**Kick-off memo: folding camera quadcopter**

A consumer brand wants a foldable camera quadcopter for hobby flyers of 14 and up. We develop it and have it made under contract, 60,000 a year. The brand sells it as a first "real" camera drone, so it must fly well out of the box and fit a small carton.

**Flight**
- Take-off mass under 250 g, the limit of the lightest registration class.
- 20 minutes a charge, at 7.4 V nominal and a mean draw of 29 W.
- Rotors at about 10,000 rpm in flight, to keep the noise down.
- It holds its place indoors without satellites and senses obstacles ahead.
- Motors last 200 flights.

**Camera**
- Tilts from the remote, from level to straight down.
- Stays at least 30 mm above flat ground after landing.
- The brand wants a face with two windows.

**Handling**
- Folded, it fits 225 x 175 x 80 mm. Landing gear may be packed beside it and fitted with a small screwdriver.
- Arms fold by hand, 500 times, and stay put in flight.
- The battery changes without tools, cannot go in wrongly, and charges from a USB-C lead at 5 V. Its case must be flame-retardant to V-0.
- It survives a 1 m drop onto grass. Dry weather, 0 to 40 °C.

**Cost and maker**
- Aim for USD 30 ex works with battery, without remote.
- The maker is a toy moulder with a board-assembly line. Metal parts must be bought in. The tooling budget allows side action in one mould only, and assembly is by hand with electric screwdrivers.

The remote (2.4 GHz), the phone app (Wi-Fi) and the charging lead exist already. Tell me early if mass and flight time pull against each other.

**Design reasoning**

## What the limits ask of each rotor

At 250 g each rotor carries 0.25 × 9.81 / 4 = 0.61 N. A fresh pack gives 8.4 V, so a 2100 rpm/V motor cannot pass 17,640 rpm. With hover at 10,000 rpm, thrust therefore stays below 0.61 × 1.764² = 1.9 N, the flight load for the arms.

For the drop I assume that grass stops the aircraft in 20 mm, which is 50 g. An arm of about 21 g then pulls 10 N, a pack of about 65 g some 30 N and a 14 g camera unit 7 N.

My mass budget is 217 g, to leave room under 250 g.

## Rotors, noise and the carton

| Choice | Alternative | Why it loses |
|---|---|---|
| 136 mm rotors | 100 mm | Same thrust needs (136/100)² = 1.85 times the speed, 18,500 rpm |
| Brushless direct drive | Small brushed motors with gears | Brushes do not last 67 hours |
| Folding arms | Fixed arms | 211 mm over the pods, against 175 |
| All arms in one plane | Front pods folded over the rear ones | A pod with motor and blades is 32 mm high; the stack comes to about 101 mm, against 80 |
| Tilt by one servo | Three-axis gimbal | Two more motors, against the cost aim |

The rotors stand on a 178 mm square, which leaves 42 mm between discs. Each blade swings on its own post, 5 mm from the rotor's centre, and lies back along the arm for packing.

A blade of about 1.26 g, centred 32 mm out, pulls 0.00126 × 0.032 × 1047² = 44 N at 10,000 rpm. At the 17,640 rpm bound that is 137 N. Acting 3.3 mm up a solid 2.8 mm post foot, it gives about 210 MPa, so the motor supplier must prove the bell's alloy.

In hover a motor takes about 0.8 A, or 1 A at 250 g. If all 7.4 W reached the shaft, the torque would be 7.4 / 1047 = 0.007 N m, against 0.009 lasting.

## Folding around a battery that leaves by the tail

The pack slides out rearward, so the belly can carry a latch and a downward camera. The rear arms fold 41 degrees. Their pods then stand 48 mm apart, and the 44.8 mm tail cap passes. At 45 degrees the gap would be 38 mm and the pack would be trapped. The front arms fold 112 degrees, after the rear ones, until their pods lie beside the rear arms.

## Holding an arm still without metal hinges

The cost aim rules out machined hinges. Each arm turns on an 8 mm post of the lower shell. An acetal face cam, keyed to the post, is pressed by a coil spring onto humps on the arm's sleeve.

- Fitted, the spring is squeezed 3.25 mm at 9.3 N/mm: 30 N.
- The flanks rise 0.8 mm in 15 degrees (0.262 rad), so the arm is pressed on its stop with 30 × 0.8 / 0.262 = 92 N mm before friction. The motor's peak reaction is 16 N mm.
- On the humps the spring gives 35 N. That is 107 N mm before friction; with friction I expect about 3.5 N at the pod to fold an arm.
- The spring also holds the arm down on a 13.6 mm ring: 30 × 6.8 = 204 N mm, against 1.9 × (76.5 + 6.8) = 158 N mm from thrust about the ring's inboard edge. That is 29 % over the load. A spring of 25 N would give 170 N mm, and its margin of about 7 % is less than a spring's usual tolerance. Full thrust still needs a test.

The stress is estimated at 2.2 MPa for each newton at the pod, so the 10 N drop load gives 22 MPa. ABS yields near 40. That covers a level landing only. On one pod, 40 / 2.2 = 18 N already reaches yield, while the whole aircraft at 50 g pulls 0.253 × 9.81 × 50 = 124 N. The pod's share of that and the skids' strength must be worked out before moulds are ordered, and the arm strengthened or made to give way.

## Power and wiring

Two 1.3 Ah cells in series can give 26 A at 20 C. All motors at peak and the electronics take 4 × 4 + 0.6 = 16.6 A, and the blade connector carries 25 A.

One speed controller lies in each arm, under the lamp window. A central unit would put all four bridges on the board above the cells. All four controllers are alike; on the two clockwise rotors, two phase leads change places.

A three-core lead passes each pivot. A fork grips it near the axis, and a loop in the body gives the 8 mm that folding a front arm asks for.

A flight board over the pack carries sensors, radio and power latch. A bought video board in the nose serves the front camera, an optical-flow camera in the belly and the tilt servo. Two infrared emitters and a receiver sit in the grille.

## A pack that goes in one way

The tray's lower edges are bevelled 2 mm and the bay's corners are filled to match. A tongue in the belly catches a 1 mm barb; about 3 N on its tab frees it. The drop's 30 N on a barb 6 mm wide is 5 MPa. The USB-C socket is in the pack's front wall, so it charges outside the aircraft.

## Camera under the nose

The head turns on two hollow journals. The servo rides inside it, and a coupler keys the servo's output to the fixed yoke. Even 14 g hung 10 mm off the axis needs only 0.0014 N m, against 0.003 lasting. Leads pass through the other journal. The upper window is styling; the camera looks through the lower one.

## Pieces, with one side action to spend

| Pieces | Material | Process | What it asks |
|---|---|---|---|
| Shells, arms, camera housings, mount, grille, button | ABS | Injection moulding | Walls mostly 1.2 mm; drafted ribs; arm slots open at the seam |
| Skids | ABS | Injection moulding | The one slide, for the collar bores |
| Tray and lid | ABS V0 | Injection moulding, welded | Lid tongues locate the joint |
| Arm windows, light ring, nose inserts | PC | Injection moulding | Flanges or flats hide gates |
| Detent cams, tilt coupler | Acetal | Injection moulding | Low friction on ABS |
| Blades, two hands | PA6-GF30 | Injection moulding | At least 0.8 mm thick from the rounded nose to the last millimetre |
| Camera panes, foam | PC film, foam | Die cutting | Flat outlines |
| Flight board, controllers | FR4 | Board assembly | Side-entry sockets |
| Motors, servo, cameras, cells, springs, screws | – | Bought | – |

Yoke and head part through the tilt axis, so the journals are laid in and their bores need no slides.

## Building and opening it

1. Motor and controller go into each arm bottom; arm, cam, spring and pivot screw go onto the post from above; the arm top closes it.
2. Downward camera, video board and grille follow.
3. The flight board is screwed down, then plugged in.
4. The upper shell closes with six screws from below.
5. The camera unit is plugged in through a hatch that its mount then covers.
6. Blades, pack and skids come last.

Of 63 screws, 39 are one 1.7 x 6 thread-forming type. A blade changes with one screw. To open the body the camera comes off first, because the head hides the front shell screws. The welded pack is replaced whole.

## Check against the brief

| Target | Verdict |
|---|---|
| Under 250 g | Missed on present estimates: about 245 g of pieces plus 8 g of leads, solder and lacquer. Weigh the first article |
| 20 min at 29 W | Missed at that mass. At 217 g: 3.8 A × 7.4 V = 28 W, and 9.6 Wh lasts 20 min with no reserve. At 253 g: about 34 W and 17 min |
| 7.4 V | Met: 2 × 3.7 V in series |
| 10,000 rpm | To be tested with the real blades |
| 225 x 175 x 80 folded | Met: about 202 x 154 x 69 at the worst camera tilt, skids off |
| Level to straight down | Met: 90 degrees |
| 30 mm above ground | Met: about 36 mm at the worst tilt |
| Holds place, senses obstacles | Sensors fitted; to be tested |
| 200 flights, 500 folds, 1 m drop, 0 to 40 °C | To be tested; the drop onto a pod is to be worked out first |
| Arms stay put | To be tested: ample margin against folding, and 29 % against lifting at the thrust bound |
| Pack: tool-free, one way in, USB-C, V-0 | Met, with an ABS grade rated V-0 at 1 mm |
| One side action | Met: skids |
| USD 30 | Not costed: parts, moulding and labour have to be priced before release. Moulded pivots, one tilt axis and identical controllers serve it |

Weak spots that stay open:
- The camera mount is estimated to resonate near 190 Hz. Hover excites 167 Hz, and a harder climb passes through the resonance, so the mount needs stiffer ribs or a soft seat, and then the picture needs a test.
- The power button only releases a latch; pulling the pack is the only true isolation. If the flight controller hangs, button and pack alike can only be reached between turning rotors, so the controller's built-in watchdog then restarts it without throttle pulses, which stops the rotors. A forced hang with the blades off must show this; if it doesn't, the motors' supply needs a cut-off of its own.
- Skid screws cut their own threads in ABS and will wear if the skids come off often. Either a test shows that they stand enough refits, or the stubs are redrawn to take bought metal inserts.

The first task after the prototype is to take out mass, because it bears on both misses: 253 − 217 = 36 g from shells, arms and skids, whose strength for the drop must then be worked out again. Even then 20 min empties the pack. With a tenth kept for landing, 29 W asks for 29 / 3 / 0.9 = 10.7 Wh: larger cells, about 6 g heavier, and a bay to match, so 42 g must go. Mass and flight time do pull against each other: if 42 g cannot be found, which comes first for the brand?

The model below still has the 9.6 Wh cells and all of its mass. No mould or board is ordered until cells and mass are settled.

design.py (build123d, millimetres) builds the pieces and their assembly, and ends with product, the parts list, where each made piece names the folder of its shop programs. Its other words: bodies: what moves as one, the first standing still; joins: how the copies of a body hold; joints: a tree, each at 0 in the pose drawn; after: joints that move first; holds_by: the pair that keeps a setting, or hand, or load; stops: copies that meet at the end of a range; followers: pushed along until they touch; springs: their two ends; cables: drawn only; order: each copy with the way it comes from, and how far; show: about six seconds of the product at work; yearly: how many are made in a year; spec: the ratings, loads, sizes and flows of such a product; drives: what moves each axis; tools: tool points with their payload; balances: it walks, flies, swims or balances. Part 1 of 3:

FILE: design.py
"""Folding camera quadcopter: four brushless rotors, tilting camera, slide-in pack, removable skids."""
import functools
import math

from build123d import *


# ---- General. The nose points to -y. Heights of the airframe count from the seam of the arms.
SEAM_Z = 83.5  # the arms' seam above the ground
WALL, EDGE_R = 1.2, 1
DRAFT, SHUT_OFF = 1, 3.5  # degrees: on ribs and bosses; on walls with a notch, where the mould's halves shut on each other
PACK_VOLTS, MOTOR_AMPS = 7.4, 4  # one motor's draw from the pack at its peak torque; it hovers on 0.8 A
MOTOR_XY = 89  # the rotors stand on a square
SCREW_D, SCREW_L = 1.7, 6  # thread-forming screw
PILOT_D, CLEAR_D, COUNTERBORE_D = 1.35, 1.9, 3.6
BOSS_D, TOWER_D, SPIGOT = 3.6, 5.9, 0.8  # a boss stands SPIGOT deep in the tower that faces it

# ---- Arms: the origin is the fold axis, X runs outward, the flank of the body lies toward -Y.
ARM_ANGLE = 45
ARM_L, MOTOR_OFFSET = 76.5, 2.5  # the motor's place along and beside the arm
PIVOT_X = MOTOR_XY - (ARM_L + MOTOR_OFFSET) * math.cos(math.radians(ARM_ANGLE))
PIVOT_Y = MOTOR_XY - (ARM_L - MOTOR_OFFSET) * math.sin(math.radians(ARM_ANGLE))
FOLD = {"front": 112, "rear": 41}  # until the front pod nears the rear arm, and the rear pods still let the pack out
ARM_HALF, ARM_TAPER, BEAM_END = 9.5, 0.036, 60  # half width at the pivot, its loss for each mm
ARM_DEPTH, ARM_SIDE, ARM_TOP = 6, 3.3, 7.3  # underside, upright part of the side, top at the root
ARM_FALL, ARM_FALL_FROM, ARM_CHAMFER = 2.4, 4, 38  # degrees, mm, degrees
TONGUE_L = 16  # the front arm reaches behind its pivot
HEEL = [(-24.9, -9.4), (-22.6, -13)]  # the end of the rear arm's heel, which lies against the flank
HEEL_FROM, HEEL_SIDE, HEEL_HOLE_D, HEEL_RIM = -12, 5.6, 2.6, 0.5
FLANK_LINE, BEAD_W, BEAD_H = [(-13.3, -10), (1.7, 7.3)], 1.4, 0.5  # where the front arm leaves the body, and the bead round it there
POD_TURN, POD_R, POD_DEPTH = -7, 16.3, 11
POD = [(POD_R, POD_R, POD_R), (-5.5, POD_R, 8), (-21.5, 8.2, 6), (-21.5, -8.2, 6), (-5.5, -POD_R, 8), (POD_R, -POD_R, POD_R)]
POD_STEPS = [(0, 0), (2.7, 0.1), (4.7, 2.1)], [(4, 2.7), (6.4, 2.9), (8, 4.8)]  # height, inset
VENT_FROM, VENT_TO, VENT_DEPTH = 1.3, 10.6, 4.6
WINDOW = [(12.8, 2.9, 2.2), (12.8, -2.9, 2.2), (36.5, -2, 1.7), (36.5, 2, 1.7)]
ARM_SCREW_X, POD_SCREW_X, ARM_TOWER_Z, POD_WEB = 9.6, (-14.3, 11.9), -1.7, 10.8
PIVOT_D, PIVOT_PLAY, PIVOT_TOP, THRUST_D = 8, 0.2, -1.3, 13.6  # the post, and the ring that the arm is pressed on
SLEEVE_D, SLEEVE_TOP, STEM_D, STEM_TOP = 12.4, -2, 5.4, 4.9  # the arm's sleeve; the post's stem inside the spring
PIVOT_SCREW_L, PIVOT_WASHER_D, STOP_Z = 6, 8.5, -3.6  # the stops meet the arm low, where its floor backs the wall
CAM_D, CAM_T, CAM_RISE, CAM_FLANK, CAM_TIP = 12.2, 1.2, 0.8, 15, 8  # face cam of the detent; a flank takes 15 degrees of turn, a slope of 30
CAM_SEAT, DOG_SPAN, DOG_L = 0.25, 50, 2.2  # at a stop the lobes stay this high on the flanks, and press the arm against it
SPRING_WIRE, SPRING_D, SPRING_COILS, SPRING_FREE = 0.9, 8, 2, 7.9  # 9.3 N/mm, 30 N as fitted, 35 N on the humps: 3.5 N at the pod folds an arm
LEAD_D, PHASE_D = 1.3, 1.1  # thin-walled wires of 0.34 and 0.25 mm2
PHASE_PADS = {"B": (0, 1, 2), "A": (1, 0, 2)}  # the pad that each motor lead takes: two cross on the clockwise rotors, as all speed controllers are alike
LEAD_Z, LEAD_GRIP, REAR_LEAD_HOLE = 2.7, (7, 5.1, 1.3), (-10, 2.6)
ESC_X, ESC_L, ESC_W, ESC_T, ESC_Z, ESC_RIBS = 33, 40, 12, 0.8, -2.4, (-13, 13)  # speed controller
ESC_PADS_X, ESC_PITCH, RIB_HALF = 17.8, 4.2, 0.52
SEAT_D, SEAT_T, MOTOR_BOLTS_R = 16.2, 1.8, 4.5  # motor seat

# ---- Body
SPLIT_Z, SPLIT_KNEE, SPLIT_FALL = 7.7, -44.5, 0.16  # the shells' seam falls toward the nose
NOSE_FLOOR_Z, CHINE_Z, BELLY_Z, CHINE_IN, RAMP = -7.4, -12, -13, 2, (-27, -22)  # the flanks end at the chine
TAIL_Y, TAIL_HALF, TAIL_GAP = 44, 22.4, 0.5
FLANK = [(28.6, -49.3, 3), (32.4, -9, 5), (27.6, 3, 5)]
TUB_HALF = [(19.2, -62.8, 4), *FLANK, (28.2, TAIL_Y, 1.5)]
CANOPY_HALF = [(18.8, -61, 4), *FLANK, (28.4, 51.5, 3)]
DECK = [(-66, 5.2, 0.6), (-59, 7.4, 0.8), (-50, 10, 1.2), (-40, 12.4, 1.8), (-22, 15, 2.4), (0, 16.1, 3), (22, 16.6, 3.7), (44, 16.3, 4), (64, 13.6, 4)]  # y, crown, fall at DECK_SIDE
DECK_SIDE, SHOULDER_R = 30, 1.5
REAR_DECK_HALF = [(19.5, -5.5, 2), (23, 1, 8), (TAIL_HALF, TAIL_Y + 1, 8), (20.8, 58, 4), (9, 60.8, 25)]
APRON_HALF = [(36, -70), (36, -47), (26, -46.5, 3), (22, -42.5, 3), (16.8, -43, 3.5), (13.6, -52, 2)]  # lower ground round the hood
REAR_DECK_STEP, APRON_STEP = 0.5, 0.6
DIMPLE, DIMPLE_D = (22.3, -48.3), 6
TAIL_BEVEL, THUMB_R, THUMB_DEPTH = 0.5, 9, 0.9  # at the seam before the tail cap
BUTTON_Y, RING_D, BUTTON_D = -19, 12, 9.6
GRILLE_BOTTOM, GRILLE_END_Y, GRILLE_LEAN, GRILLE_WALL, GRILLE_CORNER_R = -4.2, -50.8, 10, 2, 1.6
GRILLE_HALF = [(19, -62.5, 4), (28.1, -49.3)]
EYE_X, EYE_Z, INSERT_D, INSERT_T, NOSE_RING_D = 22.8, 0.5, 4.1, 1.5, 6.2
GATE_FLAT = 0.5  # on the rim of an insert
EYE_SEAT_Y, NOSE_SEAT_Y, DIODE_BACK, RECEIVER_BACK = -54.3, -59.6, 4.3, 1.7  # where the inserts, emitters and receiver rest
RECEIVER = (5.8, 5, 2.4)
MESH_HALF, MESH_PITCH, MESH_RIB, MESH_DEPTH = (17, 3.1), (2.5, 3.4), 0.55, 0.45  # the diamonds are blind pockets
GRILLE_TAB_X, GRILLE_TAB_Y, GRILLE_TAB_W = 11, -59.65, 5
SHELL_SCREWS, SHELL_TOWER_Z = [(16.4, -50.3), (25.6, -9), (20.5, 39.8)], 1.5
LUG_Z, LUG_R, LUG_T = -ARM_DEPTH - 0.2, 7, 4.2  # the bracket under each pivot
LUG_ROOTS = {"front": [(28.2, -20), (28.2, -17), (24.2, -17), (23.6, -49), (25.4, -49), (25.4, -47.5)], "rear": [(24, 43.4), (24, 21)]}
JAMB_Y, NOTCH_R = -47, 0.8  # the opening for a front arm
FLOOR_RIBS, FLOOR_RIB_HALF, FLOOR_RIB_T = (-47, -40.6), 25, 1.8  # the ribs that join the front brackets
BOARD_SCREWS, BOARD_Z, BOARD_T = [(17.5, -22), (19.6, 12.5)], 9.3, 1  # flight board
BOARD_FRONT, BOARD_SIDE, BOARD_NOTCH = -33.5, 23, (17.5, 16, 24)  # the rear leads go down through the notches
BOARD_HALF = [(BOARD_SIDE, BOARD_FRONT, 1), (BOARD_SIDE, BOARD_NOTCH[1], 1), (*BOARD_NOTCH[:2], 1.5), (*BOARD_NOTCH[::2], 1.5), (BOARD_SIDE, BOARD_NOTCH[2], 1), (BOARD_SIDE, 37.2, 1)]
SWITCH_H, SWITCH_TRAVEL, BUTTON_Z = 1.5, 0.25, 12
RING_Z = BUTTON_Z + 0.35  # the button rests on the switch with play under the ring, so the shell can't hold it pressed
BAROMETER, FOAM_T, FOAM_SQUEEZE, ANTENNA_PAD = (0, 10), 5, 0.3, (1.6, 31.5)
VIDEO_Y, VIDEO_Z, VIDEO_SIZE, VIDEO_HOLES = -42, -1, 24, 9
DOWN_CAMERA_Y, CAMERA_SIZE, CAMERA_TAB, LENS_D = -16.5, 7, (3, 1.2), 5.8
HATCH = (-14.5, -3.3, -37.2, -29.3)  # in the floor of the nose, for the plugs of camera and servo

# ---- Sockets. Each is open to a finger once its board is screwed down.
PICO_LOCK, JST_SH, PLUG_RISE = (2, 2, 2, 7.6), (1, 1, 2.9, 4.3), 2  # pitch, wall beside the pins, thickness, depth; a plug stands proud
UNDER_FORWARD, OVER_FORWARD, OVER_AFT, DOWNWARD = (90, 0, 180), (90, 0, 0), (-90, 0, 180), (180, 0, 90)
# name: series, ways, x and y of the mouth, the face that it is soldered to, how it lies
ARM_SOCKETS = {"front right": (PICO_LOCK, 4, -15.5, BOARD_FRONT + 0.5, BOARD_Z, UNDER_FORWARD), "front left": (PICO_LOCK, 4, 15.5, BOARD_FRONT + 0.5, BOARD_Z, UNDER_FORWARD),
               "rear left": (PICO_LOCK, 4, 15.7, 28.2, BOARD_Z + BOARD_T, OVER_FORWARD), "rear right": (PICO_LOCK, 4, -15.7, 28.2, BOARD_Z + BOARD_T, OVER_FORWARD)}
SIGNAL_SOCKETS = {"sensor": (JST_SH, 5, 3.95, BOARD_FRONT + 0.7, BOARD_Z, UNDER_FORWARD), "video": (JST_SH, 4, -4.45, BOARD_FRONT + 0.7, BOARD_Z, UNDER_FORWARD)}
VIDEO_SOCKETS = {"front camera": (JST_SH, 4, -10.2, -33.3, VIDEO_Z, DOWNWARD), "servo": (JST_SH, 3, -6.4, -33.3, VIDEO_Z, DOWNWARD),
                 "downward camera": (JST_SH, 4, 2.5, VIDEO_Y + VIDEO_SIZE / 2, VIDEO_Z + 1, OVER_AFT)}
SOCKETS = ARM_SOCKETS | SIGNAL_SOCKETS | VIDEO_SOCKETS

# ---- Battery pack ahead of the tail cap
PACK_FRONT, PACK_HALF, PACK_WALL, PACK_PLAY = -11, 16.9, 1, 0.3
PACK_Z, PACK_KEY, LEAD_IN, GUIDE_PLAY = BELLY_Z + WALL, 2, 0.7, 0.1  # the tray's lower edges are bevelled, and the bay takes it one way up only
CELL, CELL_Y, PAD, PAD_Y, PAD_T = (30, 58, 8), 28.6, (27, 44, 5), 22.4, 3  # 2.5 is left over the cells; the foam gives them a tenth to swell
USB_C = (8.34, 2.56, 6.2)  # opening and depth of a USB Type-C receptacle
PACK_BOARD_Y, PACK_BOARD_HALF, PLUG_X, PLUG_Z, USB_X, PORT_HALF = -3.7, 14, -7.5, 4.8, 7, (4.6, 2.7)
PLUG_PITCH, PLUG_PINS_Y, PLUG_BLADE = 5.4, -14, (1, 3.2, 3.6)  # thickness, height and reach of a blade
BARB_Y, BARB_HALF, BARB = 23.5, 3, 1  # on the closed floor of the tray
LATCH_FROM, LATCH_TO, LATCH_HALF, LATCH_T, LATCH_TAB = 3, 27, 8, 1.8, 5  # the tongue in the belly; 3 N on its tab free the pack

# ---- Motor and blades
MOTOR_Z, BELL_D, BELL_TOP = 4.6, 18.2, 10.2  # the motor's seat; the bell's top above it
POST_R, POST_D, POST_H, HUB_D, HUB_H, HUB_PLAY = 5, 2.8, 4.4, 5.6, 5, 0.15
BLADE_SCREW_D, BLADE_SCREW_L, BLADE_SCREW_HEAD, CAP_D = 1.6, 3, 3.7, 16.4
CAP_T, POST_TAP = 1.5, BLADE_SCREW_L + 0.6  # the posts are solid at the foot
STATOR_D, STACK_Z, STACK_H, SHAFT_D, BEARING_D, BEARING_W, BASE_T = 15, 4.2, 3, 2, 5, 2.5, 2.4
TOOTH_W, POLE_GAP, FLUX_RING_T = 1.3, 1.2, 0.8
# along the blade: leading edge y, z; trailing edge y, z; thickness
BLADE = [(1, 1.7, 3.2, -1.7, 2.7, 1.8), (4.5, 3.3, 3.9, -3.3, 2.5, 1.9), (9, 5, 5, -5.7, 1.7, 1.7), (14, 6, 5.9, -8.3, 0.7, 1.5), (20, 6.3, 5.9, -9.9, 0.4, 1.35),
         (30, 6, 4.9, -10.6, 0.6, 1.2), (40, 4.8, 4.1, -10, 1.2, 1.1), (50, 3.4, 3.9, -8.5, 2.2, 1), (58, 1.9, 4, -6.3, 3.3, 0.9), (63, 0.9, 4.2, -3.9, 3.8, 0.85)]
BLADE_CAMBER, BLADE_TRAIL = 0.035, 0.3
BLADE_WALL, BLADE_RUN_OUT = 0.8, 1  # the section keeps the nylon's least wall until it runs out to the trailing edge
AEROFOIL_NOSE = [(0.015, 0.35), (0.06, 0.65), (0.15, 0.9), (0.3, 1)]  # shares of chord and thickness, after NACA's four-digit sections
BLADE_SWING = (-131, 133.5)  # back and forward, until a blade meets the other's hub
# name: side, end, hand, direction of the first post, directions of the two blades
ROTORS = {"front right": (-1, -1, "B", 95, (-30, 151)), "front left": (1, -1, "A", 58, (46, 219)),
          "rear left": (1, 1, "B", 71, (-21, 135)), "rear right": (-1, 1, "A", 47, (37, 188))}

# ---- Skids: the origin lies between the lower rims of the two collars, X points outboard.
SOCKET_D, SOCKET_Z, STUB_D = 13, -14, 9  # each collar slips over a stub of the body
SOCKET_RIM = LUG_Z - LUG_T - 0.1 - SOCKET_Z
SOCKET_FLOOR, SKID_SEAT, SKID_SCREW = 0.8, -0.5, (-2.6, PIVOT_Y + 1)
RUNNER_HALF, KNEE_R, SKID_WALL = 3.5, 5.5, 1.6
FOOT_Y, FOOT_H = 32, 0.6  # the runner stands on a foot at each end
RUNNER_Z = RUNNER_HALF - SEAM_Z - SOCKET_Z
# z, x, y of the middle of the leg's round face; its radius; depth inboard of that
LEG = [(1, -0.1, PIVOT_Y - 0.3, 5.4, 4.5), (-12, 3.4, 40.8, 4.9, 3.4), (-31, 6.8, 44.2, 4.2, 2.5), (RUNNER_Z + KNEE_R, 7.9, 45.8, RUNNER_HALF, 1.8)]
SKID_RIBS = (-15, -30, -45)  # heights of the ribs in the channel

# ---- Camera: the origin lies on the tilt axis. The head looks along its own Z, with Y up.
TILT_Y, TILT_Z, TILT_POSE, TILT_RANGE = -54.5, -30.2, 20, 90
HEAD_HALF = [(12.3, -13.5, 4.2), (13.8, 2, 10), (13.8, 11.8, 3), (11, 14.6, 3)]
HEAD_FRONT, HEAD_FACET, HEAD_BACK, RECESS = 12, 7.5, 9.5, 2.6
HEAD_WINDOWS = [[(9.3, 0.9, 2), (11.4, 12.6, 2.4)], [(8.7, -12, 2.4), (9.2, -0.6, 2)]]
DRUM_D, CHEEK_IN, CHEEK_OUT, CHEEK_R = 15, 18, 25.5, 8.2
YOKE_BAR = (16.5, 24)
YOKE_KNEE, YOKE_OUTSIDE = (CHEEK_IN, 9, 4), [(CHEEK_OUT, 7.5, 3), (16.5, YOKE_BAR[1], 7)]
CHEEK_SCREW, CHEEK_SEAT_Z = (21.75, -5.4), 2
JOURNAL_D, JOURNAL_END, JOURNAL_BORE = 6.9, 19.5, 5.1  # the left bore turns clear of the coupler
HEAD_SCREWS, LENSES = [(-8.2, 7.6), (7.2, -7.6)], [(-3.6, 6.8), (0, -7.2)]
PANE_T = 0.5
SERVO, SPLINE_D, SPLINE_L = (-3.6, 10.9, -3.3, 10.2, 6.2), 2.9, 3  # case from and to along X and Y, thickness
COUPLER_D, COUPLER_X, COUPLER_T, COUPLER_ARM = 4.6, 20.4, 1.5, 8
COUPLER_RIBS, COUPLER_SQUEEZE = (-0.9, 6.5), 0.04  # the halves of the yoke clamp its arm at both ends
RISER_X, RISER_D, CAMERA_LEAD_X, CAMERA_LEAD_D = 4.8, 5, -10, 3
BAR_Y = sum(YOKE_BAR) / 2
MOUNT_Z, MOUNT_T, MOUNT_PEG_Y, MOUNT_POST_D = -11.2, 2, -57.3, 4.6
MOUNT_SCREWS = [(22.8, -37), (RISER_X, -26.6)]  # before and behind the risers
MOUNT_HALF = [(3.8, -61, 3), (7, -45, 8), (25.6, -40, 3), (25.6, -33.5, 3), (7.5, -24.1, 2)]


# ---- Shapes that many pieces share
ON_FLOOR = (Align.CENTER, Align.CENTER, Align.MIN)


def slope(degrees):
    return math.tan(math.radians(degrees))


def across(half):
    """A symmetric outline from its corners on the +x side."""
    return [*half, *[(-c[0], *c[1:]) for c in half[::-1]]]


def edges_across(sides, last, first):
    """One value for each edge of a symmetric outline."""
    return [*sides, last, *sides[::-1], first]


def rectangle(x0, x1, y0, y1, r=0):
    return [(x0, y0, r), (x1, y0, r), (x1, y1, r), (x0, y1, r)]


def outline(corners, inset=0, z=0):
    """A closed wire through corners (x, y, radius), moved inward by one inset, or by one for each edge."""
    count = len(corners)
    insets = inset if isinstance(inset, list) else [inset] * count
    points = [Vector(c[0], c[1], z) for c in corners]
    hand = math.copysign(1, sum(points[i - 1].cross(points[i]).Z for i in range(count)))
    ways = [(points[(i + 1) % count] - points[i]).normalized() for i in range(count)]
    inward = [Vector(-w.Y, w.X) * hand for w in ways]
    bends = []
    for i, corner in enumerate(corners):
        a, b = ways[i - 1], ways[i]
        p, q = points[i] + inward[i - 1] * insets[i - 1], points[i] + inward[i] * insets[i]
        tip = p + a * ((q - p).cross(b).Z / a.cross(b).Z)
        radius = corner[2] if len(corner) > 2 else 0
        if radius:
            radius = max(radius - math.copysign(1, a.cross(b).Z * hand) * (insets[i - 1] + insets[i]) / 2, 0.3)
        half = math.acos(a.dot(b)) / 2
        run = radius * math.tan(half)
        bends.append((tip - a * run, tip + (b - a).normalized() * radius * (1 / math.cos(half) - 1), tip + b * run, radius))
    edges = []
    for (start, middle, end, radius), following in zip(bends, bends[1:] + bends[:1]):
        if radius:
            edges.append(Edge.make_three_point_arc(start, middle, end))
        if (following[0] - end).length > 1e-5:
            edges.append(Edge.make_line(end, following[0]))
    return Wire(edges)


def tier(corners, levels):
    """A solid through an outline at several levels (height, inset)."""
    return Solid.make_loft([outline(corners, inset, z) for z, inset in levels], ruled=True)


def rounded(solid, radius, *heights):
    """A solid with its level edges at those heights rounded."""
    return solid.fillet(radius, [edge for edge in solid.edges() if edge.bounding_box().size.Z < 0.01 and any(abs(edge.center().Z - z) < 0.01 for z in heights)])


def prism(corners, z0, z1, inset=0, draft=DRAFT):
    """An outline drawn from z0 to z1; it narrows on the way by the draft."""
    return tier(corners, [(z0, inset), (z1, inset + abs(z1 - z0) * slope(draft))])


def pin(at, d, z0, z1, draft=DRAFT):
    """A round boss or core pin, d across at z0, that narrows toward z1."""
    height, plane = abs(z1 - z0), Plane((at[0], at[1], z0), x_dir=(1, 0, 0), z_dir=(0, 0, z1 - z0))
    return Solid.make_cone(d / 2, d / 2 - height * slope(draft), height, plane) if draft else Solid.make_cylinder(d / 2, height, plane)


def block(x0, x1, y0, y1, z0, z1, draft=DRAFT, r=0):
    """A rib, pad or pocket of those sizes at z0, narrowing toward z1."""
    return prism(rectangle(*sorted((x0, x1)), *sorted((y0, y1)), r), z0, z1, draft=draft)


def rib(start, end, thick, top, foot):
    """A straight rib between two points, thicker toward its foot."""
    way = Vector(*end) - Vector(*start)
    return Plane((*start, 0), x_dir=way) * block(0, way.length, -thick / 2, thick / 2, top, foot, -0.6)


def tower(at, top, foot):
    """The hollow post that a screw passes through; the boss of the other half stands in its top."""
    return pin(at, TOWER_D, top, foot, -0.6)


def tower_bores(at, top, foot):
    """The seat for the boss and the screw's hole in a tower; and the counterbore from outside."""
    way = math.copysign(1, top - foot)
    seat = top - way * (SPIGOT + WALL)
    return [pin(at, BOSS_D + 0.1, top - way * SPIGOT, top + way, -6), pin(at, CLEAR_D, seat - way, top, 0)], pin(at, COUNTERBORE_D, seat, foot - way, -0.6)


def boss(at, tip, root):
    return pin(at, BOSS_D, tip, root, -0.6)


def pilot(at, mouth, way, depth=SCREW_L - WALL + 0.7):
    return pin(at, PILOT_D + 0.05, mouth - way, mouth + way * depth, 0.6)


def side_profile(corners, reach=80):
    """An outline in y and z, drawn right across the aircraft."""
    return Solid.extrude(Plane.YZ.offset(-reach) * Face(outline(corners)), (2 * reach, 0, 0))


def turned(point, degrees):
    v = Vector(*point).rotate(Axis.Z, degrees)
    return (v.X, v.Y)


def sector(middle, *levels):
    """A slice of a face cam about the z axis, through levels (height, angle): its flanks are helical."""
    def slice_at(z, angle):
        return outline([turned((r, 0), middle + k * angle / 2) for r, k in ((1, -1), (15, -1), (15, 0), (15, 1), (1, 1), (1.5, 0))], z=z)

    return Solid.make_loft([slice_at(*level) for level in levels], ruled=True)


def collar(outer, inner, z0, z1):
    """A ring of those diameters at z0, with draft on both walls toward z1."""
    return pin((0, 0), outer, z0, z1).cut(pin((0, 0), inner, z0, 2 * z1 - z0, -DRAFT))


def both_sides(*points):
    return [(side * x, y) for x, y in points for side in (1, -1)]


# ---- Outer shapes of the arms
POD_PLACE = Location((ARM_L, -MOTOR_OFFSET, 0), (0, 0, POD_TURN))
ARM_ROOF = Plane((ARM_FALL_FROM, 0, ARM_TOP), x_dir=(1, 0, -slope(ARM_FALL)), z_dir=(slope(ARM_FALL), 0, 1))


def arm_half_width(x):
    return ARM_HALF - ARM_TAPER * x


def inner_edge(end):
    """The tip of the tongue or heel, and the direction from the pivot to where its inner edge leaves the round root."""
    tip = Vector(-TONGUE_L, -arm_half_width(-TONGUE_L)) if end == "front" else Vector(*HEEL[0])
    return (tip.X, tip.Y), math.degrees(math.atan2(tip.Y, tip.X) - math.acos(ARM_HALF / tip.length)) % 360


def beam_plan(end):
    """The arm from above: round about the pivot, then straight to the tip of the tongue or heel."""
    tip, tangent = inner_edge(end)
    side = 90 - math.degrees(math.atan(ARM_TAPER))
    knuckle = turned((ARM_HALF / math.cos(math.radians((tangent - side) / 2)), 0), (tangent + side) / 2)
    heel = [HEEL[1], (HEEL_FROM, -arm_half_width(HEEL_FROM))] if end == "rear" else []
    return [(BEAM_END, arm_half_width(BEAM_END)), (*knuckle, ARM_HALF), tip, *heel, (BEAM_END, -arm_half_width(BEAM_END))]


def heel_face():
    """The outer face of the heel at the seam: its origin at the heel's end, X toward the crease, Z outward."""
    along = (Vector(HEEL_FROM, -arm_half_width(HEEL_FROM)) - Vector(*HEEL[1])).normalized()
    return Plane(HEEL[1], x_dir=along, z_dir=(along.Y, -along.X, 0))


@functools.cache
def arm_top_shape(end, wall=0):
    """The upper half of an arm as one solid; with a wall, the room inside it."""
    start = -1 if wall else 0
    beam = tier(beam_plan(end), [(z, wall + z * slope(SHUT_OFF)) for z in (start, ARM_TOP - wall)])
    with BuildPart() as top:
        add(beam)
        split(bisect_by=ARM_ROOF.offset(-wall), keep=Keep.BOTTOM)
        for side in (1, -1):
            shoulder = Plane((0, side * ARM_HALF, ARM_SIDE), z_dir=(ARM_TAPER * slope(ARM_CHAMFER), side * slope(ARM_CHAMFER), 1))
            split(bisect_by=shoulder.offset(-wall), keep=Keep.BOTTOM)
        if not wall:
            fillet([edge for edge in top.edges() if edge.length > BEAM_END / 2 and edge.center().Z > ARM_SIDE + 1], 2 * EDGE_R)
        if end == "rear":
            crease = Plane((HEEL_FROM - wall, 0, ARM_SIDE), z_dir=(1, 0, 0.3))
            bevel = Plane((*HEEL[1], HEEL_SIDE), z_dir=heel_face().z_dir + (0, 0, 1)).offset(-wall)
            add(beam.split(crease, keep=Keep.BOTTOM).split(bevel, keep=Keep.BOTTOM))
        if wall:
            add(POD_PLACE * tier(POD, [(start, wall), (2.2, wall + 0.1), (3.4, 2.5), (3.6, 3.9), (5.8, 4.1), (6.8, 5.2)]))
        else:
            add([POD_PLACE * rounded(tier(POD, levels), EDGE_R, levels[1][0], levels[2][0]) for levels in POD_STEPS])
    return top.part


@functools.cache
def arm_bottom_shape(end, wall=0):
    """The lower half of an arm as one solid; with a wall, the room inside it."""
    start, radius = (1, 0.4) if wall else (0, EDGE_R)
    beam = tier(beam_plan(end), [(start, wall - start * slope(2)), (wall - ARM_DEPTH, wall + (ARM_DEPTH - wall) * slope(2))])
    cup = tier(POD, [(start, wall - start * slope(3)), (wall - POD_DEPTH, wall + (POD_DEPTH - wall) * slope(3))])
    with BuildPart() as bottom:
        add(beam if wall else rounded(beam, radius, -ARM_DEPTH))
        add(POD_PLACE * rounded(cup, radius, wall - POD_DEPTH))
    return bottom.part


def vents():
    """The two slots in the outer face of a pod."""
    return [POD_PLACE * prism([(10.5, side * VENT_FROM), (19, side * VENT_FROM), (19, side * (VENT_TO + 4)), (10.5, side * (VENT_TO - 1.2))], -VENT_DEPTH, 1, draft=-1.5) for side in (1, -1)]


# ---- Outer shapes of the body
def split_height(y):
    return SPLIT_Z - SPLIT_FALL * max(SPLIT_KNEE - y, 0)


def under_split():
    return side_profile([(-100, split_height(-100)), (SPLIT_KNEE, SPLIT_Z), (100, SPLIT_Z), (100, -60), (-100, -60)])


def deck_section(y, crown, fall):
    wide = 1.5 * DECK_SIDE
    left, right = Vector(-wide, y, crown - 2.25 * fall), Vector(wide, y, crown - 2.25 * fall)
    foot = Wire.make_polygon([right, (wide, y, -20), (-wide, y, -20), left], close=False)
    return Wire([Edge.make_three_point_arc(left, (0, y, crown), right), *foot.edges()])


@functools.cache
def deck():
    """All that lies under the crowned deck."""
    return Solid.make_loft([deck_section(*row) for row in DECK])


def crown_edges(shape):
    """The rim of the face that a shape has in the deck."""
    return shape.faces().filter_by(GeomType.BSPLINE).sort_by(SortBy.AREA)[-1].edges()


@functools.cache
def canopy(wall=0):
    """The top of the body, with its hood, hips and rear deck; with a wall, the room under it."""
    lean = edges_across([4, 4.2, 4.6, 8.6], 3, 4)
    with BuildPart() as top:
        add(tier(across(CANOPY_HALF), [(3, wall - 0.25), (9.3 - wall / 2, wall + 0.08), (17.5 - wall / 2, [wall + k for k in lean])]))
        add(Pos(0, 0, -wall) * deck(), mode=Mode.INTERSECT)
        if not wall:
            fillet(crown_edges(top.part), SHOULDER_R)
        apron = prism(across(APRON_HALF), 0, 20, inset=-wall, draft=-3)
        add(apron.cut(Pos(0, 0, -wall - APRON_STEP) * deck()), mode=Mode.SUBTRACT)
        add(prism(across(REAR_DECK_HALF), 3, 20, inset=wall - 0.3, draft=3) & (Pos(0, 0, REAR_DECK_STEP - wall) * deck()))
    return top.part


@functools.cache
def tub(wall=0):
    """The bottom of the body; with a wall, the room inside it."""
    lean, chine = edges_across([1.2, 2.6, 2.3, 1.8], 0.9, 1), edges_across([CHINE_IN - 0.75 * wall] * 4, 0.04, 0.04)
    levels = [(BELLY_Z + wall, [wall + k + c for k, c in zip(lean, chine)]), (CHINE_Z + 0.8 * wall, [wall + k for k in lean]), (SPLIT_Z + 2, [wall - k * 0.1 for k in lean])]
    with BuildPart() as bottom:
        add(tier(across(TUB_HALF), levels))
        floor = [(-70, NOSE_FLOOR_Z + 4.5), (-60, NOSE_FLOOR_Z), (RAMP[0], NOSE_FLOOR_Z), (RAMP[1], BELLY_Z - 0.5), (RAMP[1], -30), (-70, -30)]
        add(Pos(0, wall / 2, wall) * side_profile(floor), mode=Mode.SUBTRACT)
    return bottom.part


def grille_shape(wall=0):
    """The grille's face, leaning back, from the lip of the lower shell to the upper shell."""
    lean = [slope(k) for k in edges_across([2], 0, GRILLE_LEAN)]
    walls = edges_across([wall], -8, wall)
    return tier(across(GRILLE_HALF), [(GRILLE_BOTTOM + rise, [w + k * rise for w, k in zip(walls, lean)]) for rise in (-14, 22)])


# ---- Outer shapes of the camera
def head_front_shape(wall=0):
    if wall:
        return tier(across(HEAD_HALF), [(-1, wall - 0.03), (HEAD_FRONT - RECESS - wall, wall + 0.45)])
    return rounded(tier(across(HEAD_HALF), [(0, 0), (HEAD_FACET, 0.25), (HEAD_FRONT, edges_across([1.5, 1.3, 1], 0.8, 0.65))]), 0.6, HEAD_FRONT)


def head_back_shape(wall=0):
    lean = edges_across([1, 1, 1.9], 2.6, 1.8)
    return tier(across(HEAD_HALF), [(bool(wall), wall - 0.03 * bool(wall)), (wall / 2 - 5, wall + 0.2), (wall - HEAD_BACK, [wall + k for k in lean])])


def yoke_shape(way, wall=0):
    """The upper (way 1) or lower half of the yoke; with a wall, the room inside it."""
    high, nose = CHEEK_R - wall, CHEEK_R + 0.2
    front = CHEEK_SCREW[1] + TOWER_D / 2 - 0.2 - wall if wall else -10
    plan = across([(12, YOKE_BAR[0], 4), YOKE_KNEE, (CHEEK_IN, front), (CHEEK_OUT, front), *YOKE_OUTSIDE])
    with BuildPart() as half:
        add(tier(plan, [*[(way * z, wall + z * slope(SHUT_OFF)) for z in (-bool(wall), high - 0.7)], (way * high, wall + 1.1)]))
        if not wall:
            cheeks = side_profile([(-nose, -nose, nose), (40, -nose), (40, nose), (-nose, nose, nose)], CHEEK_OUT + 0.15)
            add(cheeks.fillet(2 * EDGE_R, [edge for edge in cheeks.edges() if abs(edge.center().X) > CHEEK_OUT and edge.center().Y < 39]), mode=Mode.INTERSECT)
    return half.part


# ---- Blades
def blade_edges(row):
    """Leading edge, middle of the camber line and trailing edge of one section."""
    x, y0, z0, y1, z1, _ = row
    return Vector(x, y0, z0), Vector(x, (y0 + y1) / 2, (z0 + z1) / 2 + BLADE_CAMBER * (y0 - y1)), Vector(x, y1, z1)


def blade_bores():
    """The bore that runs on the post, and the counterbore for the screw's head."""
    return pin((0, 0), POST_D + 0.33, -1, POST_H, 0.6), pin((0, 0), BLADE_SCREW_HEAD + 0.25, POST_H - HUB_PLAY, HUB_H + 1, -DRAFT)


def blade_section(row):
    """An aerofoil about the camber line, with a round nose and a fine trailing edge."""
    (lead, middle, trail), thick = blade_edges(row), row[5]
    camber = Edge.make_three_point_arc(lead, middle, trail)
    crest = AEROFOIL_NOSE[-1][0]
    fullness = max(math.log((thick - BLADE_WALL) / (thick - BLADE_TRAIL), 1 - BLADE_RUN_OUT / camber.length / (1 - crest)), 2)
    shape = [(along, thick * share) for along, share in AEROFOIL_NOSE]
    shape += [(crest + k * (1 - crest), thick - (thick - BLADE_TRAIL) * k ** fullness) for k in (0.3, 0.55, 0.75, 0.9, 1)]
    stations = [(camber @ along, Vector(0, 0, depth / 2)) for along, depth in shape]
    points = [*[p + half for p, half in stations[::-1]], lead, *[p - half for p, half in stations]]
    steps = [math.sqrt(along) for along, _ in shape]
    return Wire([Edge.make_spline(points, parameters=[*[1 - k for k in steps[::-1]], 1, *[1 + k for k in steps]]), Edge.make_line(points[-1], points[0])])


def make_blade(hand):
    """Hand B turns counter-clockwise seen from above, hand A clockwise."""
    with BuildPart() as blade:
        add(Solid.make_loft([blade_section(row) for row in BLADE]))
        Cylinder(HUB_D / 2, HUB_H, align=ON_FLOOR)
        add(blade_bores(), mode=Mode.SUBTRACT)
        if hand == "A":
            mirror(about=Plane.XZ, mode=Mode.REPLACE)
    return blade.part


# ---- Skids
def leg_section(row, wall=0):
    """A D across the leg; with a wall, the channel that opens inboard."""
    z, x, y, half, inboard = row
    half, inboard = half - wall, inboard + wall
    foot = half + inboard * slope(1.5) * (1 if wall else -1)
    nose = Edge.make_three_point_arc((x, y - half, z), (x + 0.97 * half, y, z), (x, y + half, z))
    back = Wire.make_polygon([(x, y + half, z), (x - inboard, y + foot, z), (x - inboard, y - foot, z), (x, y - half, z)], close=False)
    return Wire([nose, *back.edges()])


def half_hoop(wall=0):
    """One leg, its knee and half of the runner."""
    ankle, knee = Face(leg_section(LEG[-1], wall)), Axis((0, LEG[-1][2] - KNEE_R, LEG[-1][0]), (-1, 0, 0))
    with BuildPart() as hoop:
        add(Solid.make_loft([leg_section(row, wall) for row in LEG]))
        add(Solid.revolve(ankle, 90, knee))
        add(Solid.extrude(ankle.rotate(knee, 90), (0, KNEE_R - LEG[-1][2], 0)))
    return hoop.part


# ---- Places in the aircraft
AIRFRAME = Location((0, 0, SEAM_Z))
YOKE_PLACE = AIRFRAME * Location((0, TILT_Y, TILT_Z))
HEAD_PLACE = YOKE_PLACE * Rotation(90 + TILT_POSE, 0, 0)
SKID_PLACES = [AIRFRAME * Rotation(0, 0, turn) * Location((PIVOT_X, 0, SOCKET_Z)) for turn in (0, 180)]


def arm_place(name):
    side, end = ROTORS[name][:2]
    return AIRFRAME * Location((side * PIVOT_X, end * PIVOT_Y, 0), (0, 0, math.degrees(math.atan2(end * slope(ARM_ANGLE), side))))


def pod_place(name):
    hand = ROTORS[name][0] * ROTORS[name][1]
    return arm_place(name) * Location((ARM_L, -hand * MOTOR_OFFSET, 0), (0, 0, hand * POD_TURN))


def rotor_place(name):
    side, end, _, turn, _ = ROTORS[name]
    return AIRFRAME * Location((side * MOTOR_XY, end * MOTOR_XY, MOTOR_Z), (0, 0, turn))


def blade_place(name, k):
    post = rotor_place(name) * Location((POST_R * (1 - 2 * k), 0, BELL_TOP))
    return Location(post.position, (0, 0, ROTORS[name][4][k]))


# ---- Arms
def arm_screws():
    return [(ARM_SCREW_X, 0), *[tuple((POD_PLACE * Location((x, 0, 0))).position)[:2] for x in POD_SCREW_X]]


def motor_bolts():
    return [turned((MOTOR_BOLTS_R, 0), 120 * k) for k in range(3)]


CAM_Z = SLEEVE_TOP + CAM_SEAT + CAM_RISE  # the underside of the cam's plate, with the arm at a stop
SPRING_Z = CAM_Z + CAM_T


def cam_humps(end):
    """The two humps on an arm's sleeve, that the cam's lobes cross between open and folded."""
    foot = FOLD[end] - CAM_TIP + 2 * CAM_FLANK * CAM_SEAT / CAM_RISE
    middle = FOLD[end] / 2 * (1 if end == "front" else -1)
    track = collar(SLEEVE_D, PIVOT_D + PIVOT_PLAY, SLEEVE_TOP, SLEEVE_TOP + CAM_RISE)
    return [track & sector(middle + turn, (SLEEVE_TOP, foot), (SLEEVE_TOP + CAM_RISE, foot - 2 * CAM_FLANK)) for turn in (0, 180)]


def beside_flank(near, far, reach=6):
    """A strip across the front arm, between two distances outside the flank of the body."""
    start, end = (Vector(*p) for p in FLANK_LINE)
    along = (end - start).normalized()
    out = along.rotate(Axis.Z, -90)
    return [(p.X, p.Y) for p in (start - along * reach + out * near, start - along * reach + out * far, end + along * reach + out * far, end + along * reach + out * near)]


def heel_seam(z0, z1):
    """The fine groove between the rear arm's side and its heel."""
    ends = [Vector(HEEL_FROM, abs(z) * slope(SHUT_OFF if z > 0 else 2) - arm_half_width(HEEL_FROM), z) for z in (z0, z1)]
    return Solid.make_loft([Wire.make_polygon([p + (0, 0.25, 0), p + (-0.7, -0.5, 0), p + (0.6, -0.5, 0)]) for p in ends], ruled=True)


def heel_eye(grow, top, depth):
    """The hole in the heel, or its rim. It runs up to the seam."""
    left, right, low = 1.5 - grow, 1.5 + HEEL_HOLE_D + grow, -3.1 - grow
    radius = HEEL_HOLE_D / 2 - 0.1 + grow
    eye = outline([(left, top), (left + 0.1, low, radius), (right - 0.1, low, radius), (right, top)])
    face = heel_face()
    leaning = Plane(face.offset(HEEL_RIM + top).origin, z_dir=face.z_dir - (0, 0, slope(SHUT_OFF)))
    return Solid.extrude(face.offset(-depth) * Face(eye), face.z_dir * (depth + 2)).split(leaning, keep=Keep.BOTTOM)


def lead_way(end):
    """The opening for the lead. The front arm's tongue is open to the body, and swings under the lead."""
    top = LEAD_Z + 2.2
    if end == "rear":
        return [pin(REAR_LEAD_HOLE, 5.6, -1, top, 3)]
    slot = side_profile([(-8.3, -1), (-8.2, 2.6), (-5.3, top), (6, top), (6.2, 9), (12, 9), (12, -1)], 30) & block(-20, -3.4, -12, 13, -1, 9)
    return [slot, block(-22, -7, -8.2, 13, -1, 9, 0.6) & prism(beside_flank(-20, -1.4), -1, 9)]


@functools.cache
def make_arm_top(end):
    skin, roof = arm_top_shape(end), POD_STEPS[1][-1][0]
    with BuildPart() as top:
        add(skin)
        if end == "front":
            add(arm_top_shape(end, -BEAD_H) & prism(beside_flank(0.4, 0.4 + BEAD_W), 0, ARM_TOP + 0.15, draft=2))
        else:
            add(heel_seam(0, HEEL_SIDE), mode=Mode.SUBTRACT)
        add(arm_top_shape(end, WALL), mode=Mode.SUBTRACT)
        # screw bosses, webs that tie two of them to the wall, and the ribs that hold the speed controller down
        inside = [boss(at, 0, roof) for at in arm_screws()]
        inside += [rib((ARM_SCREW_X, -1), (ARM_SCREW_X, 0.7 - arm_half_width(ARM_SCREW_X)), WALL, 0.1, roof), POD_PLACE * rib((POD_SCREW_X[0], -1), (POD_SCREW_X[0], -POD_WEB), WALL, 0.1, roof)]
        inside += [block(ESC_X + x - RIB_HALF, ESC_X + x + RIB_HALF, side * (ESC_W / 2 - 1), side * (arm_half_width(ESC_X + x) - 0.6), 0, roof, -0.6) for x in ESC_RIBS for side in (1, -1)]
        add([piece & Pos(0, 0, -WALL / 2) * skin for piece in inside])
        add([pin(at, BOSS_D, 0, ARM_TOWER_Z - SPIGOT, 0.6) for at in arm_screws()])
        add([block(ESC_X + x - RIB_HALF, ESC_X + x + RIB_HALF, side * (ESC_W / 2 - 1), side * (ESC_W / 2 + 0.05), 0, ESC_Z + ESC_T + 0.1, 0.6) for x in ESC_RIBS for side in (1, -1)])
        add([pilot(at, ARM_TOWER_Z - SPIGOT, 1, 8) for at in arm_screws()], mode=Mode.SUBTRACT)
        # openings for the motor, the lamp window and the lead
        add(POD_PLACE * pin((0, 0), BELL_D + 1.4, roof - 2, roof + 1), mode=Mode.SUBTRACT)
        add(prism(WINDOW, 3.5, roof + 1), mode=Mode.SUBTRACT)
        add(lead_way(end), mode=Mode.SUBTRACT)
    return top.part


def arm_bottom_hollows():
    """What opens downward: the pivot's bore, the screws' counterbores and the hollow under the motor seat."""
    bore = pin((0, 0), PIVOT_D + PIVOT_PLAY, SLEEVE_TOP, -ARM_DEPTH - 1, -0.6)
    lead_in = pin((0, 0), PIVOT_D + PIVOT_PLAY + 1.9, -ARM_DEPTH - 0.3, -ARM_DEPTH + 0.8, 45)
    under_seat = POD_PLACE * pin((0, 0), SEAT_D - 2 * WALL, MOTOR_Z - SEAT_T, -POD_DEPTH - 1, -DRAFT)
    return [bore, lead_in, under_seat, *[tower_bores(at, ARM_TOWER_Z, -POD_DEPTH)[1] for at in arm_screws()]]


@functools.cache
def make_arm_bottom(end):
    skin, floor, pod_floor = arm_bottom_shape(end), WALL / 2 - ARM_DEPTH, WALL / 2 - POD_DEPTH
    root, inner, outer = arm_screws()
    with BuildPart() as bottom:
        add(skin)
        if end == "front":
            add(arm_bottom_shape(end, -BEAD_H) & prism(beside_flank(0.4, 0.4 + BEAD_W), 0, EDGE_R - ARM_DEPTH, draft=2))
        else:
            add(heel_eye(0.8, 0, 0.5))
            add([heel_eye(0, 1, 1.7), heel_seam(0, -ARM_DEPTH)], mode=Mode.SUBTRACT)
        add([arm_bottom_shape(end, WALL), *vents()], mode=Mode.SUBTRACT)
        # pivot sleeve with the humps of the detent, and the fork that grips the lead with a tenth of squeeze
        add([pin((0, 0), SLEEVE_D, SLEEVE_TOP, floor, -DRAFT), *cam_humps(end)])
        x, y, z = LEAD_GRIP
        fork = [block(x - 0.6, x + 0.6, y - 2.5, y + 2.5, z + 1.4, floor, -0.6), block(x - 0.5, x + 0.5, y, arm_half_width(x) - 0.7, -0.3, floor, -0.6)]
        add([piece.cut(block(x - 1, x + 1, y - 0.9 * LEAD_D, y + 0.9 * LEAD_D, z - 1.1 * LEAD_D, z + 2, -DRAFT)) for piece in fork])
        # motor seat and screw towers
        add(POD_PLACE * pin((0, 0), SEAT_D, MOTOR_Z, pod_floor, -DRAFT))
        add([tower(root, ARM_TOWER_Z, floor), tower(inner, ARM_TOWER_Z, pod_floor)])
        add(POD_PLACE * block(6, POD_SCREW_X[1] + TOWER_D / 2, -TOWER_D / 2, TOWER_D / 2, ARM_TOWER_Z, pod_floor, -0.6, 2))
        add(POD_PLACE * block(POD_SCREW_X[1], POD_R - 0.9, -VENT_FROM + 0.1, VENT_FROM - 0.1, ARM_TOWER_Z - 0.3, pod_floor + 1, -0.6))
        # webs that carry sleeve, towers and motor seat into the walls
        reach = arm_half_width(ARM_SCREW_X) - 0.7
        add([rib((ARM_SCREW_X, -reach), (ARM_SCREW_X, reach), WALL, ARM_TOWER_Z - 0.1, floor), rib((SLEEVE_D / 2 - 0.5, 0), root, 2 * WALL, SLEEVE_TOP - 0.2, floor)])
        add([rib((x, side * (SLEEVE_D / 2 - 0.7)), (x_end, side * reach), WALL, SLEEVE_TOP - 0.1, floor) for side in (1, -1) for x, x_end in ((1.5, ARM_SCREW_X - 1), (-1, -1.1))])
        add(POD_PLACE * rib((POD_SCREW_X[0], -POD_WEB), (POD_SCREW_X[0], POD_WEB), WALL, ARM_TOWER_Z - 0.1, pod_floor))
        add([rib((ESC_X + ESC_L / 2 + 0.3, side * (arm_half_width(BEAM_END) - 0.9)), (ARM_L - 6, side * 4.5 - MOTOR_OFFSET), 1.5, -0.4, pod_floor) & Pos(0, 0, WALL / 2) * skin for side in (1, -1)])
        # ledges that stiffen the channel against twist; rests and end stop of the speed controller
        add([rib(*[(x, side * (arm_half_width(x) - 1.35)) for x in (ARM_SCREW_X, ESC_X + ESC_L / 2 + 0.9)], 1.4, ESC_Z - 0.15, floor) for side in (1, -1)])
        for x in ESC_RIBS:
            for side in (1, -1):
                wall = side * (arm_half_width(ESC_X + x) - 0.7)
                add(block(ESC_X + x - RIB_HALF, ESC_X + x + RIB_HALF, side * (ESC_W / 2 - 1), wall, ESC_Z, floor, -0.6))
                add(block(ESC_X + x - RIB_HALF, ESC_X + x + RIB_HALF, side * (ESC_W / 2 + 0.15), wall, ESC_Z, -0.3, 0.6))
        add(block(ESC_X + ESC_L / 2 + 0.25, ESC_X + ESC_L / 2 + 1.2, -3, 3, ESC_Z + ESC_T, floor, -0.6))
        add(arm_bottom_hollows(), mode=Mode.SUBTRACT)
        add([hole for at in arm_screws() for hole in tower_bores(at, ARM_TOWER_Z, -POD_DEPTH)[0]], mode=Mode.SUBTRACT)
        add([POD_PLACE * pin(at, d, MOTOR_Z - SEAT_T - 1, MOTOR_Z + 1, 0) for at, d in [((0, 0), 4.4), *[(at, 2.3) for at in motor_bolts()]]], mode=Mode.SUBTRACT)
    return bottom.part


def make_other_hand(half):
    """The front left and rear right arms mirror the other two."""
    with BuildPart() as mirrored:
        add(half)
        mirror(about=Plane.XZ, mode=Mode.REPLACE)
    return mirrored.part


def make_arm_window():
    with BuildPart() as window:
        add(prism(WINDOW, 3.5, ARM_TOP + 1, inset=0.06))
        split(bisect_by=ARM_ROOF, keep=Keep.BOTTOM)
        add(prism(WINDOW, 3.5, ARM_TOP + 1, inset=-0.8).split(ARM_ROOF.offset(-WALL), keep=Keep.BOTTOM))  # flange
        split(bisect_by=ARM_ROOF.offset(-WALL - 1), keep=Keep.TOP)
    return window.part


def make_detent_cam():
    """A plate under the spring, with two lobes that ride on the arm's sleeve and two dogs that slide in the post."""
    bore = STEM_D + 0.35
    with BuildPart() as cam:
        add(collar(CAM_D, bore, 0, CAM_T))
        lobes, dogs = collar(CAM_D, PIVOT_D + 0.5, 0, -CAM_RISE), collar(PIVOT_D - 0.1, bore, 0, -DOG_L)
        add([lobes & sector(turn, (0, CAM_TIP + 2 * CAM_FLANK), (-CAM_RISE, CAM_TIP)) for turn in (0, 180)])
        add([dogs & sector(turn, (0, DOG_SPAN), (0.3 - DOG_L, DOG_SPAN - 0.8), (-DOG_L, DOG_SPAN - 10)) for turn in (90, 270)])
    return cam.part


def make_detent_spring():
    """As fitted, with a closed and ground turn at each end; it stands on z = 0."""
    closed, steps, length = SPRING_WIRE + 0.02, 12, STEM_TOP - SPRING_Z
    pitch = (length - 2 * closed) / SPRING_COILS
    turns = [k / steps for k in range((SPRING_COILS + 2) * steps + 1)]
    coil = [(*turned(((SPRING_D - SPRING_WIRE) / 2, 0), 360 * n), closed * n + (pitch - closed) * min(max(n - 1, 0), SPRING_COILS)) for n in turns]
    with BuildPart() as spring:
        with BuildLine():
            path = Spline(coil)
        with BuildSketch(Plane(path @ 0, z_dir=path % 0)):
            Circle(SPRING_WIRE / 2)
        sweep(is_frenet=True)
        Box(2 * SPRING_D, 2 * SPRING_D, length, align=ON_FLOOR, mode=Mode.INTERSECT)
    return spring.part


def make_speed_controller():
    with BuildPart() as board:
        with BuildSketch():
            RectangleRounded(ESC_L, ESC_W, 1)
        extrude(amount=ESC_T)
    return board.part

# ---- Motor 1503
def make_motor_base():
    with BuildPart() as base:
        with BuildSketch():
            Circle(4.2)
            with PolarLocations(MOTOR_BOLTS_R, 3):
                Circle(2.4)
        extrude(amount=BASE_T)
        Cylinder(3.1, STACK_Z + STACK_H + 0.6, align=ON_FLOOR)
        add([pin((0, 0), BEARING_D, -1, 10, 0), *[pin(at, 2, -1, BASE_T + 1, 0) for at in motor_bolts()]], mode=Mode.SUBTRACT)
    return base.part


def make_motor_stator():
    """Nine laminated teeth."""
    with BuildPart() as stator:
        with BuildSketch(Plane.XY.offset(STACK_Z)):
            Circle(STATOR_D / 2)
            Circle(STATOR_D / 2 - 0.6, mode=Mode.SUBTRACT)
            with PolarLocations(STATOR_D / 2 - 0.3, 9, 20):
                Rectangle(1.5, 1.1, mode=Mode.SUBTRACT)
            with PolarLocations(5.3, 9):
                Rectangle(3.6, TOOTH_W)
            Circle(3.9)
            Circle(3.1, mode=Mode.SUBTRACT)
        extrude(amount=STACK_H)
    return stator.part


def make_motor_windings():
    with BuildPart() as windings:
        with BuildSketch(Plane.YZ.offset(4.1)):
            with Locations((0, STACK_Z + STACK_H / 2)):
                RectangleRounded(2.8, STACK_H + 2, 1.2)
                Rectangle(TOOTH_W, STACK_H, mode=Mode.SUBTRACT)
        coil = extrude(amount=2.5, mode=Mode.PRIVATE)
        with PolarLocations(0, 9):
            add(coil)
        with BuildSketch(Plane.XY.offset(STACK_Z - 0.8)):  # the links between the coils
            Circle(4.5)
            Circle(3.7, mode=Mode.SUBTRACT)
        extrude(amount=0.6)
    return windings.part


def make_motor_bearing():
    with BuildPart() as bearing:
        Cylinder(BEARING_D / 2, BEARING_W, align=ON_FLOOR)
        Hole(SHAFT_D / 2)
    return bearing.part


def make_motor_magnets():
    with BuildPart() as magnets:
        with BuildSketch(Plane.XY.offset(STACK_Z - 0.5)):
            Circle(BELL_D / 2 - FLUX_RING_T)
            Circle(STATOR_D / 2 + 0.2, mode=Mode.SUBTRACT)
            with PolarLocations(STATOR_D / 2 + 0.4, 12):
                Rectangle(1, POLE_GAP, mode=Mode.SUBTRACT)  # between the twelve poles
        extrude(amount=STACK_H + 1)
    return magnets.part


def make_motor_ring():
    """The bright steel ring that carries the magnets."""
    with BuildPart() as ring:
        add(pin((0, 0), BELL_D, BASE_T + 0.4, BELL_TOP, 0))
        fillet(ring.edges().group_by(Axis.Z)[-1], 0.7)
        add([pin((0, 0), BELL_D - 2 * FLUX_RING_T, 0, BELL_TOP - WALL, 0), pin((0, 0), CAP_D, 0, BELL_TOP, 0)], mode=Mode.SUBTRACT)
    return ring.part


def make_motor_bell():
    """The spoked top of the rotor, with its shaft and the two posts of the blades."""
    post_top = BELL_TOP + POST_H
    with BuildPart() as bell:
        add(pin((0, 0), CAP_D, BELL_TOP - CAP_T, BELL_TOP, 0))
        with BuildSketch(Plane.XY.offset(BELL_TOP)) as windows:
            Circle(CAP_D / 2 - 1)
            Circle(2.8, mode=Mode.SUBTRACT)
            Rectangle(BELL_D, 4.4, mode=Mode.SUBTRACT)
            Rectangle(1.6, BELL_D, mode=Mode.SUBTRACT)
            fillet(windows.vertices(), 0.5)
        extrude(amount=-CAP_T, mode=Mode.SUBTRACT)
        add([pin((0, 0), SHAFT_D, -1, BELL_TOP, 0), pin((0, 0), 3.4, -0.5, -0.05, 0), pin((0, 0), 3.2, STACK_Z + STACK_H + 0.65, BELL_TOP, 0)])  # shaft, clip, shoulder
        add([pin((side * POST_R, 0), POST_D, BELL_TOP, post_top, 0) for side in (1, -1)])
        chamfer(bell.edges().group_by(Axis.Z)[-1], 0.15)
        add([pin((side * POST_R, 0), BLADE_SCREW_D, post_top - POST_TAP, post_top, 0) for side in (1, -1)], mode=Mode.SUBTRACT)
    return bell.part


# ---- Body
def on_left_arm(end, point, fold=0):
    """Where a point of an arm lies on the aircraft's left side."""
    way = 1 if end == "rear" else -1
    x, y = turned((point[0], way * point[1]), way * ARM_ANGLE + fold)
    return (PIVOT_X + x, way * PIVOT_Y + y)


def and_right(shapes):
    return [copy for shape in shapes for copy in (shape, shape.mirror(Plane.YZ))]


def grille_gap(play=0):
    """The opening in the nose, seen from the side."""
    rear = GRILLE_END_Y - play
    return side_profile([(-70, GRILLE_BOTTOM + 0.15), (rear, GRILLE_BOTTOM - 0.15 + play / 50, GRILLE_CORNER_R), (rear + 0.25, 12), (-70, 12)])


def lower_shell_hollows():
    """What opens downward: counterbores, the cores of the stubs, and the pilots of skids and camera mount."""
    hollows = [tower_bores(at, SHELL_TOWER_Z, BELLY_Z)[1] for at in SHELL_SCREWS] + [pilot(at, MOUNT_Z, 1, LUG_Z - MOUNT_Z + 0.2) for at in MOUNT_SCREWS]
    for way in (1, -1):
        hollows += [pin((PIVOT_X + 0.6, way * (PIVOT_Y - 0.2)), 3.4, SOCKET_Z, 1.7 - ARM_DEPTH), pilot((PIVOT_X + SKID_SCREW[0], way * SKID_SCREW[1]), SOCKET_Z + SOCKET_FLOOR, 1, 5.3)]
    return and_right(hollows)


def bracket_plan(end):
    """Round about the pivot, and spreading along two tangents to its root in the shell."""
    centre, root = Vector(*on_left_arm(end, (0, 0))), LUG_ROOTS[end]
    sights = [Vector(*corner) - centre for corner in (root[-1], root[0])]
    first, last = [math.degrees(math.atan2(v.Y, v.X) + way * math.acos(LUG_R / v.length)) for v, way in zip(sights, (1, -1))]
    quarter = (last - first) % 360 / 4
    corners = [centre + turned((LUG_R / math.cos(math.radians(quarter)), 0), first + k * quarter) for k in (1, 3)]
    return [*root, *[(corner.X, corner.Y, LUG_R) for corner in corners]]


def video_screws():
    return [(k * VIDEO_HOLES, VIDEO_Y + k * VIDEO_HOLES) for k in (1, -1)]


def latch_opening():
    """The opening in the belly that the latch lies in."""
    return block(-LATCH_HALF - 1.3, LATCH_HALF + 1.3, LATCH_FROM, LATCH_TO + LATCH_TAB + 2.5, PACK_Z, PACK_Z - 10, -DRAFT, 0.6)


def across_latch(corners):
    """A profile in y and z, as wide as the latch."""
    return side_profile(corners) & block(-LATCH_HALF, LATCH_HALF, LATCH_FROM - 10, TAIL_Y, PACK_Z, PACK_Z - 10, SHUT_OFF)


def latch():
    """The tongue that holds the pack by a window round its barb. A finger draws its sloping tab down, away from the cells.."""
    tip, low, under = LATCH_TO + LATCH_TAB, PACK_Z - LATCH_TAB, PACK_Z - LATCH_T
    profile = [(LATCH_FROM - 8, PACK_Z), (LATCH_TO, PACK_Z), (tip, low), (tip - 0.05, low - 0.8, 0.5), (tip - 1, low - 1.5, 0.5), (LATCH_TO - 0.7, under), (LATCH_FROM - 5, under), (LATCH_FROM - 8, BELLY_Z)]
    return across_latch(profile).cut(block(-BARB_HALF - 0.6, BARB_HALF + 0.6, BARB_Y - 7, BARB_Y + 0.2, PACK_Z + 0.1, under - 1, -DRAFT, 0.5))


def lower_shell_shape():
    """The lower shell from outside, with the brackets of the pivots, the stubs of the skids and the posts of the camera."""
    floor = NOSE_FLOOR_Z + 0.5
    parts = [pin(at, MOUNT_POST_D, floor, MOUNT_Z) for at in MOUNT_SCREWS]
    parts.append(tier(rectangle(26, 28.4, -29.5, RAMP[1] - 0.5), [(LUG_Z - LUG_T + 0.1, 0), (CHINE_Z, [5.8, 0.1, 0.05, 0.05])]))  # gusset from the flank to the front bracket
    for end in FOLD:
        stub = pin(on_left_arm(end, (0, 0)), STUB_D, LUG_Z - LUG_T + 0.2, SOCKET_Z + SOCKET_FLOOR)
        parts += [prism(bracket_plan(end), LUG_Z, LUG_Z - LUG_T, draft=3), stub.chamfer(0.3, None, stub.edges().sort_by(Axis.Z)[:1])]
    with BuildPart() as shell:
        add(tub() & under_split())
        add(and_right(parts))
        add([pin((0, MOUNT_PEG_Y), 4.8, floor, MOUNT_Z, 8), pin((0, MOUNT_PEG_Y), 2, MOUNT_Z, MOUNT_Z - MOUNT_T)])
        add([block(-13, -9, MOUNT_PEG_Y - 0.6, MOUNT_PEG_Y + 0.6, floor, NOSE_FLOOR_Z - 3), *[pin(at, BOSS_D, floor, NOSE_FLOOR_Z - WALL) for at in video_screws()]])
        # ribs from bracket to bracket, which the camera mount lies on, and one under the sill that joins the rear brackets
        add([block(-FLOOR_RIB_HALF, FLOOR_RIB_HALF, y - FLOOR_RIB_T / 2, y + FLOOR_RIB_T / 2, floor, MOUNT_Z) for y in FLOOR_RIBS])
        add(block(-PACK_HALF - 1, PACK_HALF + 1, LATCH_TO + LATCH_TAB + 2.5, TAIL_Y - 0.9, BELLY_Z + 0.1, BELLY_Z - 1.3, 20))
    return shell.part
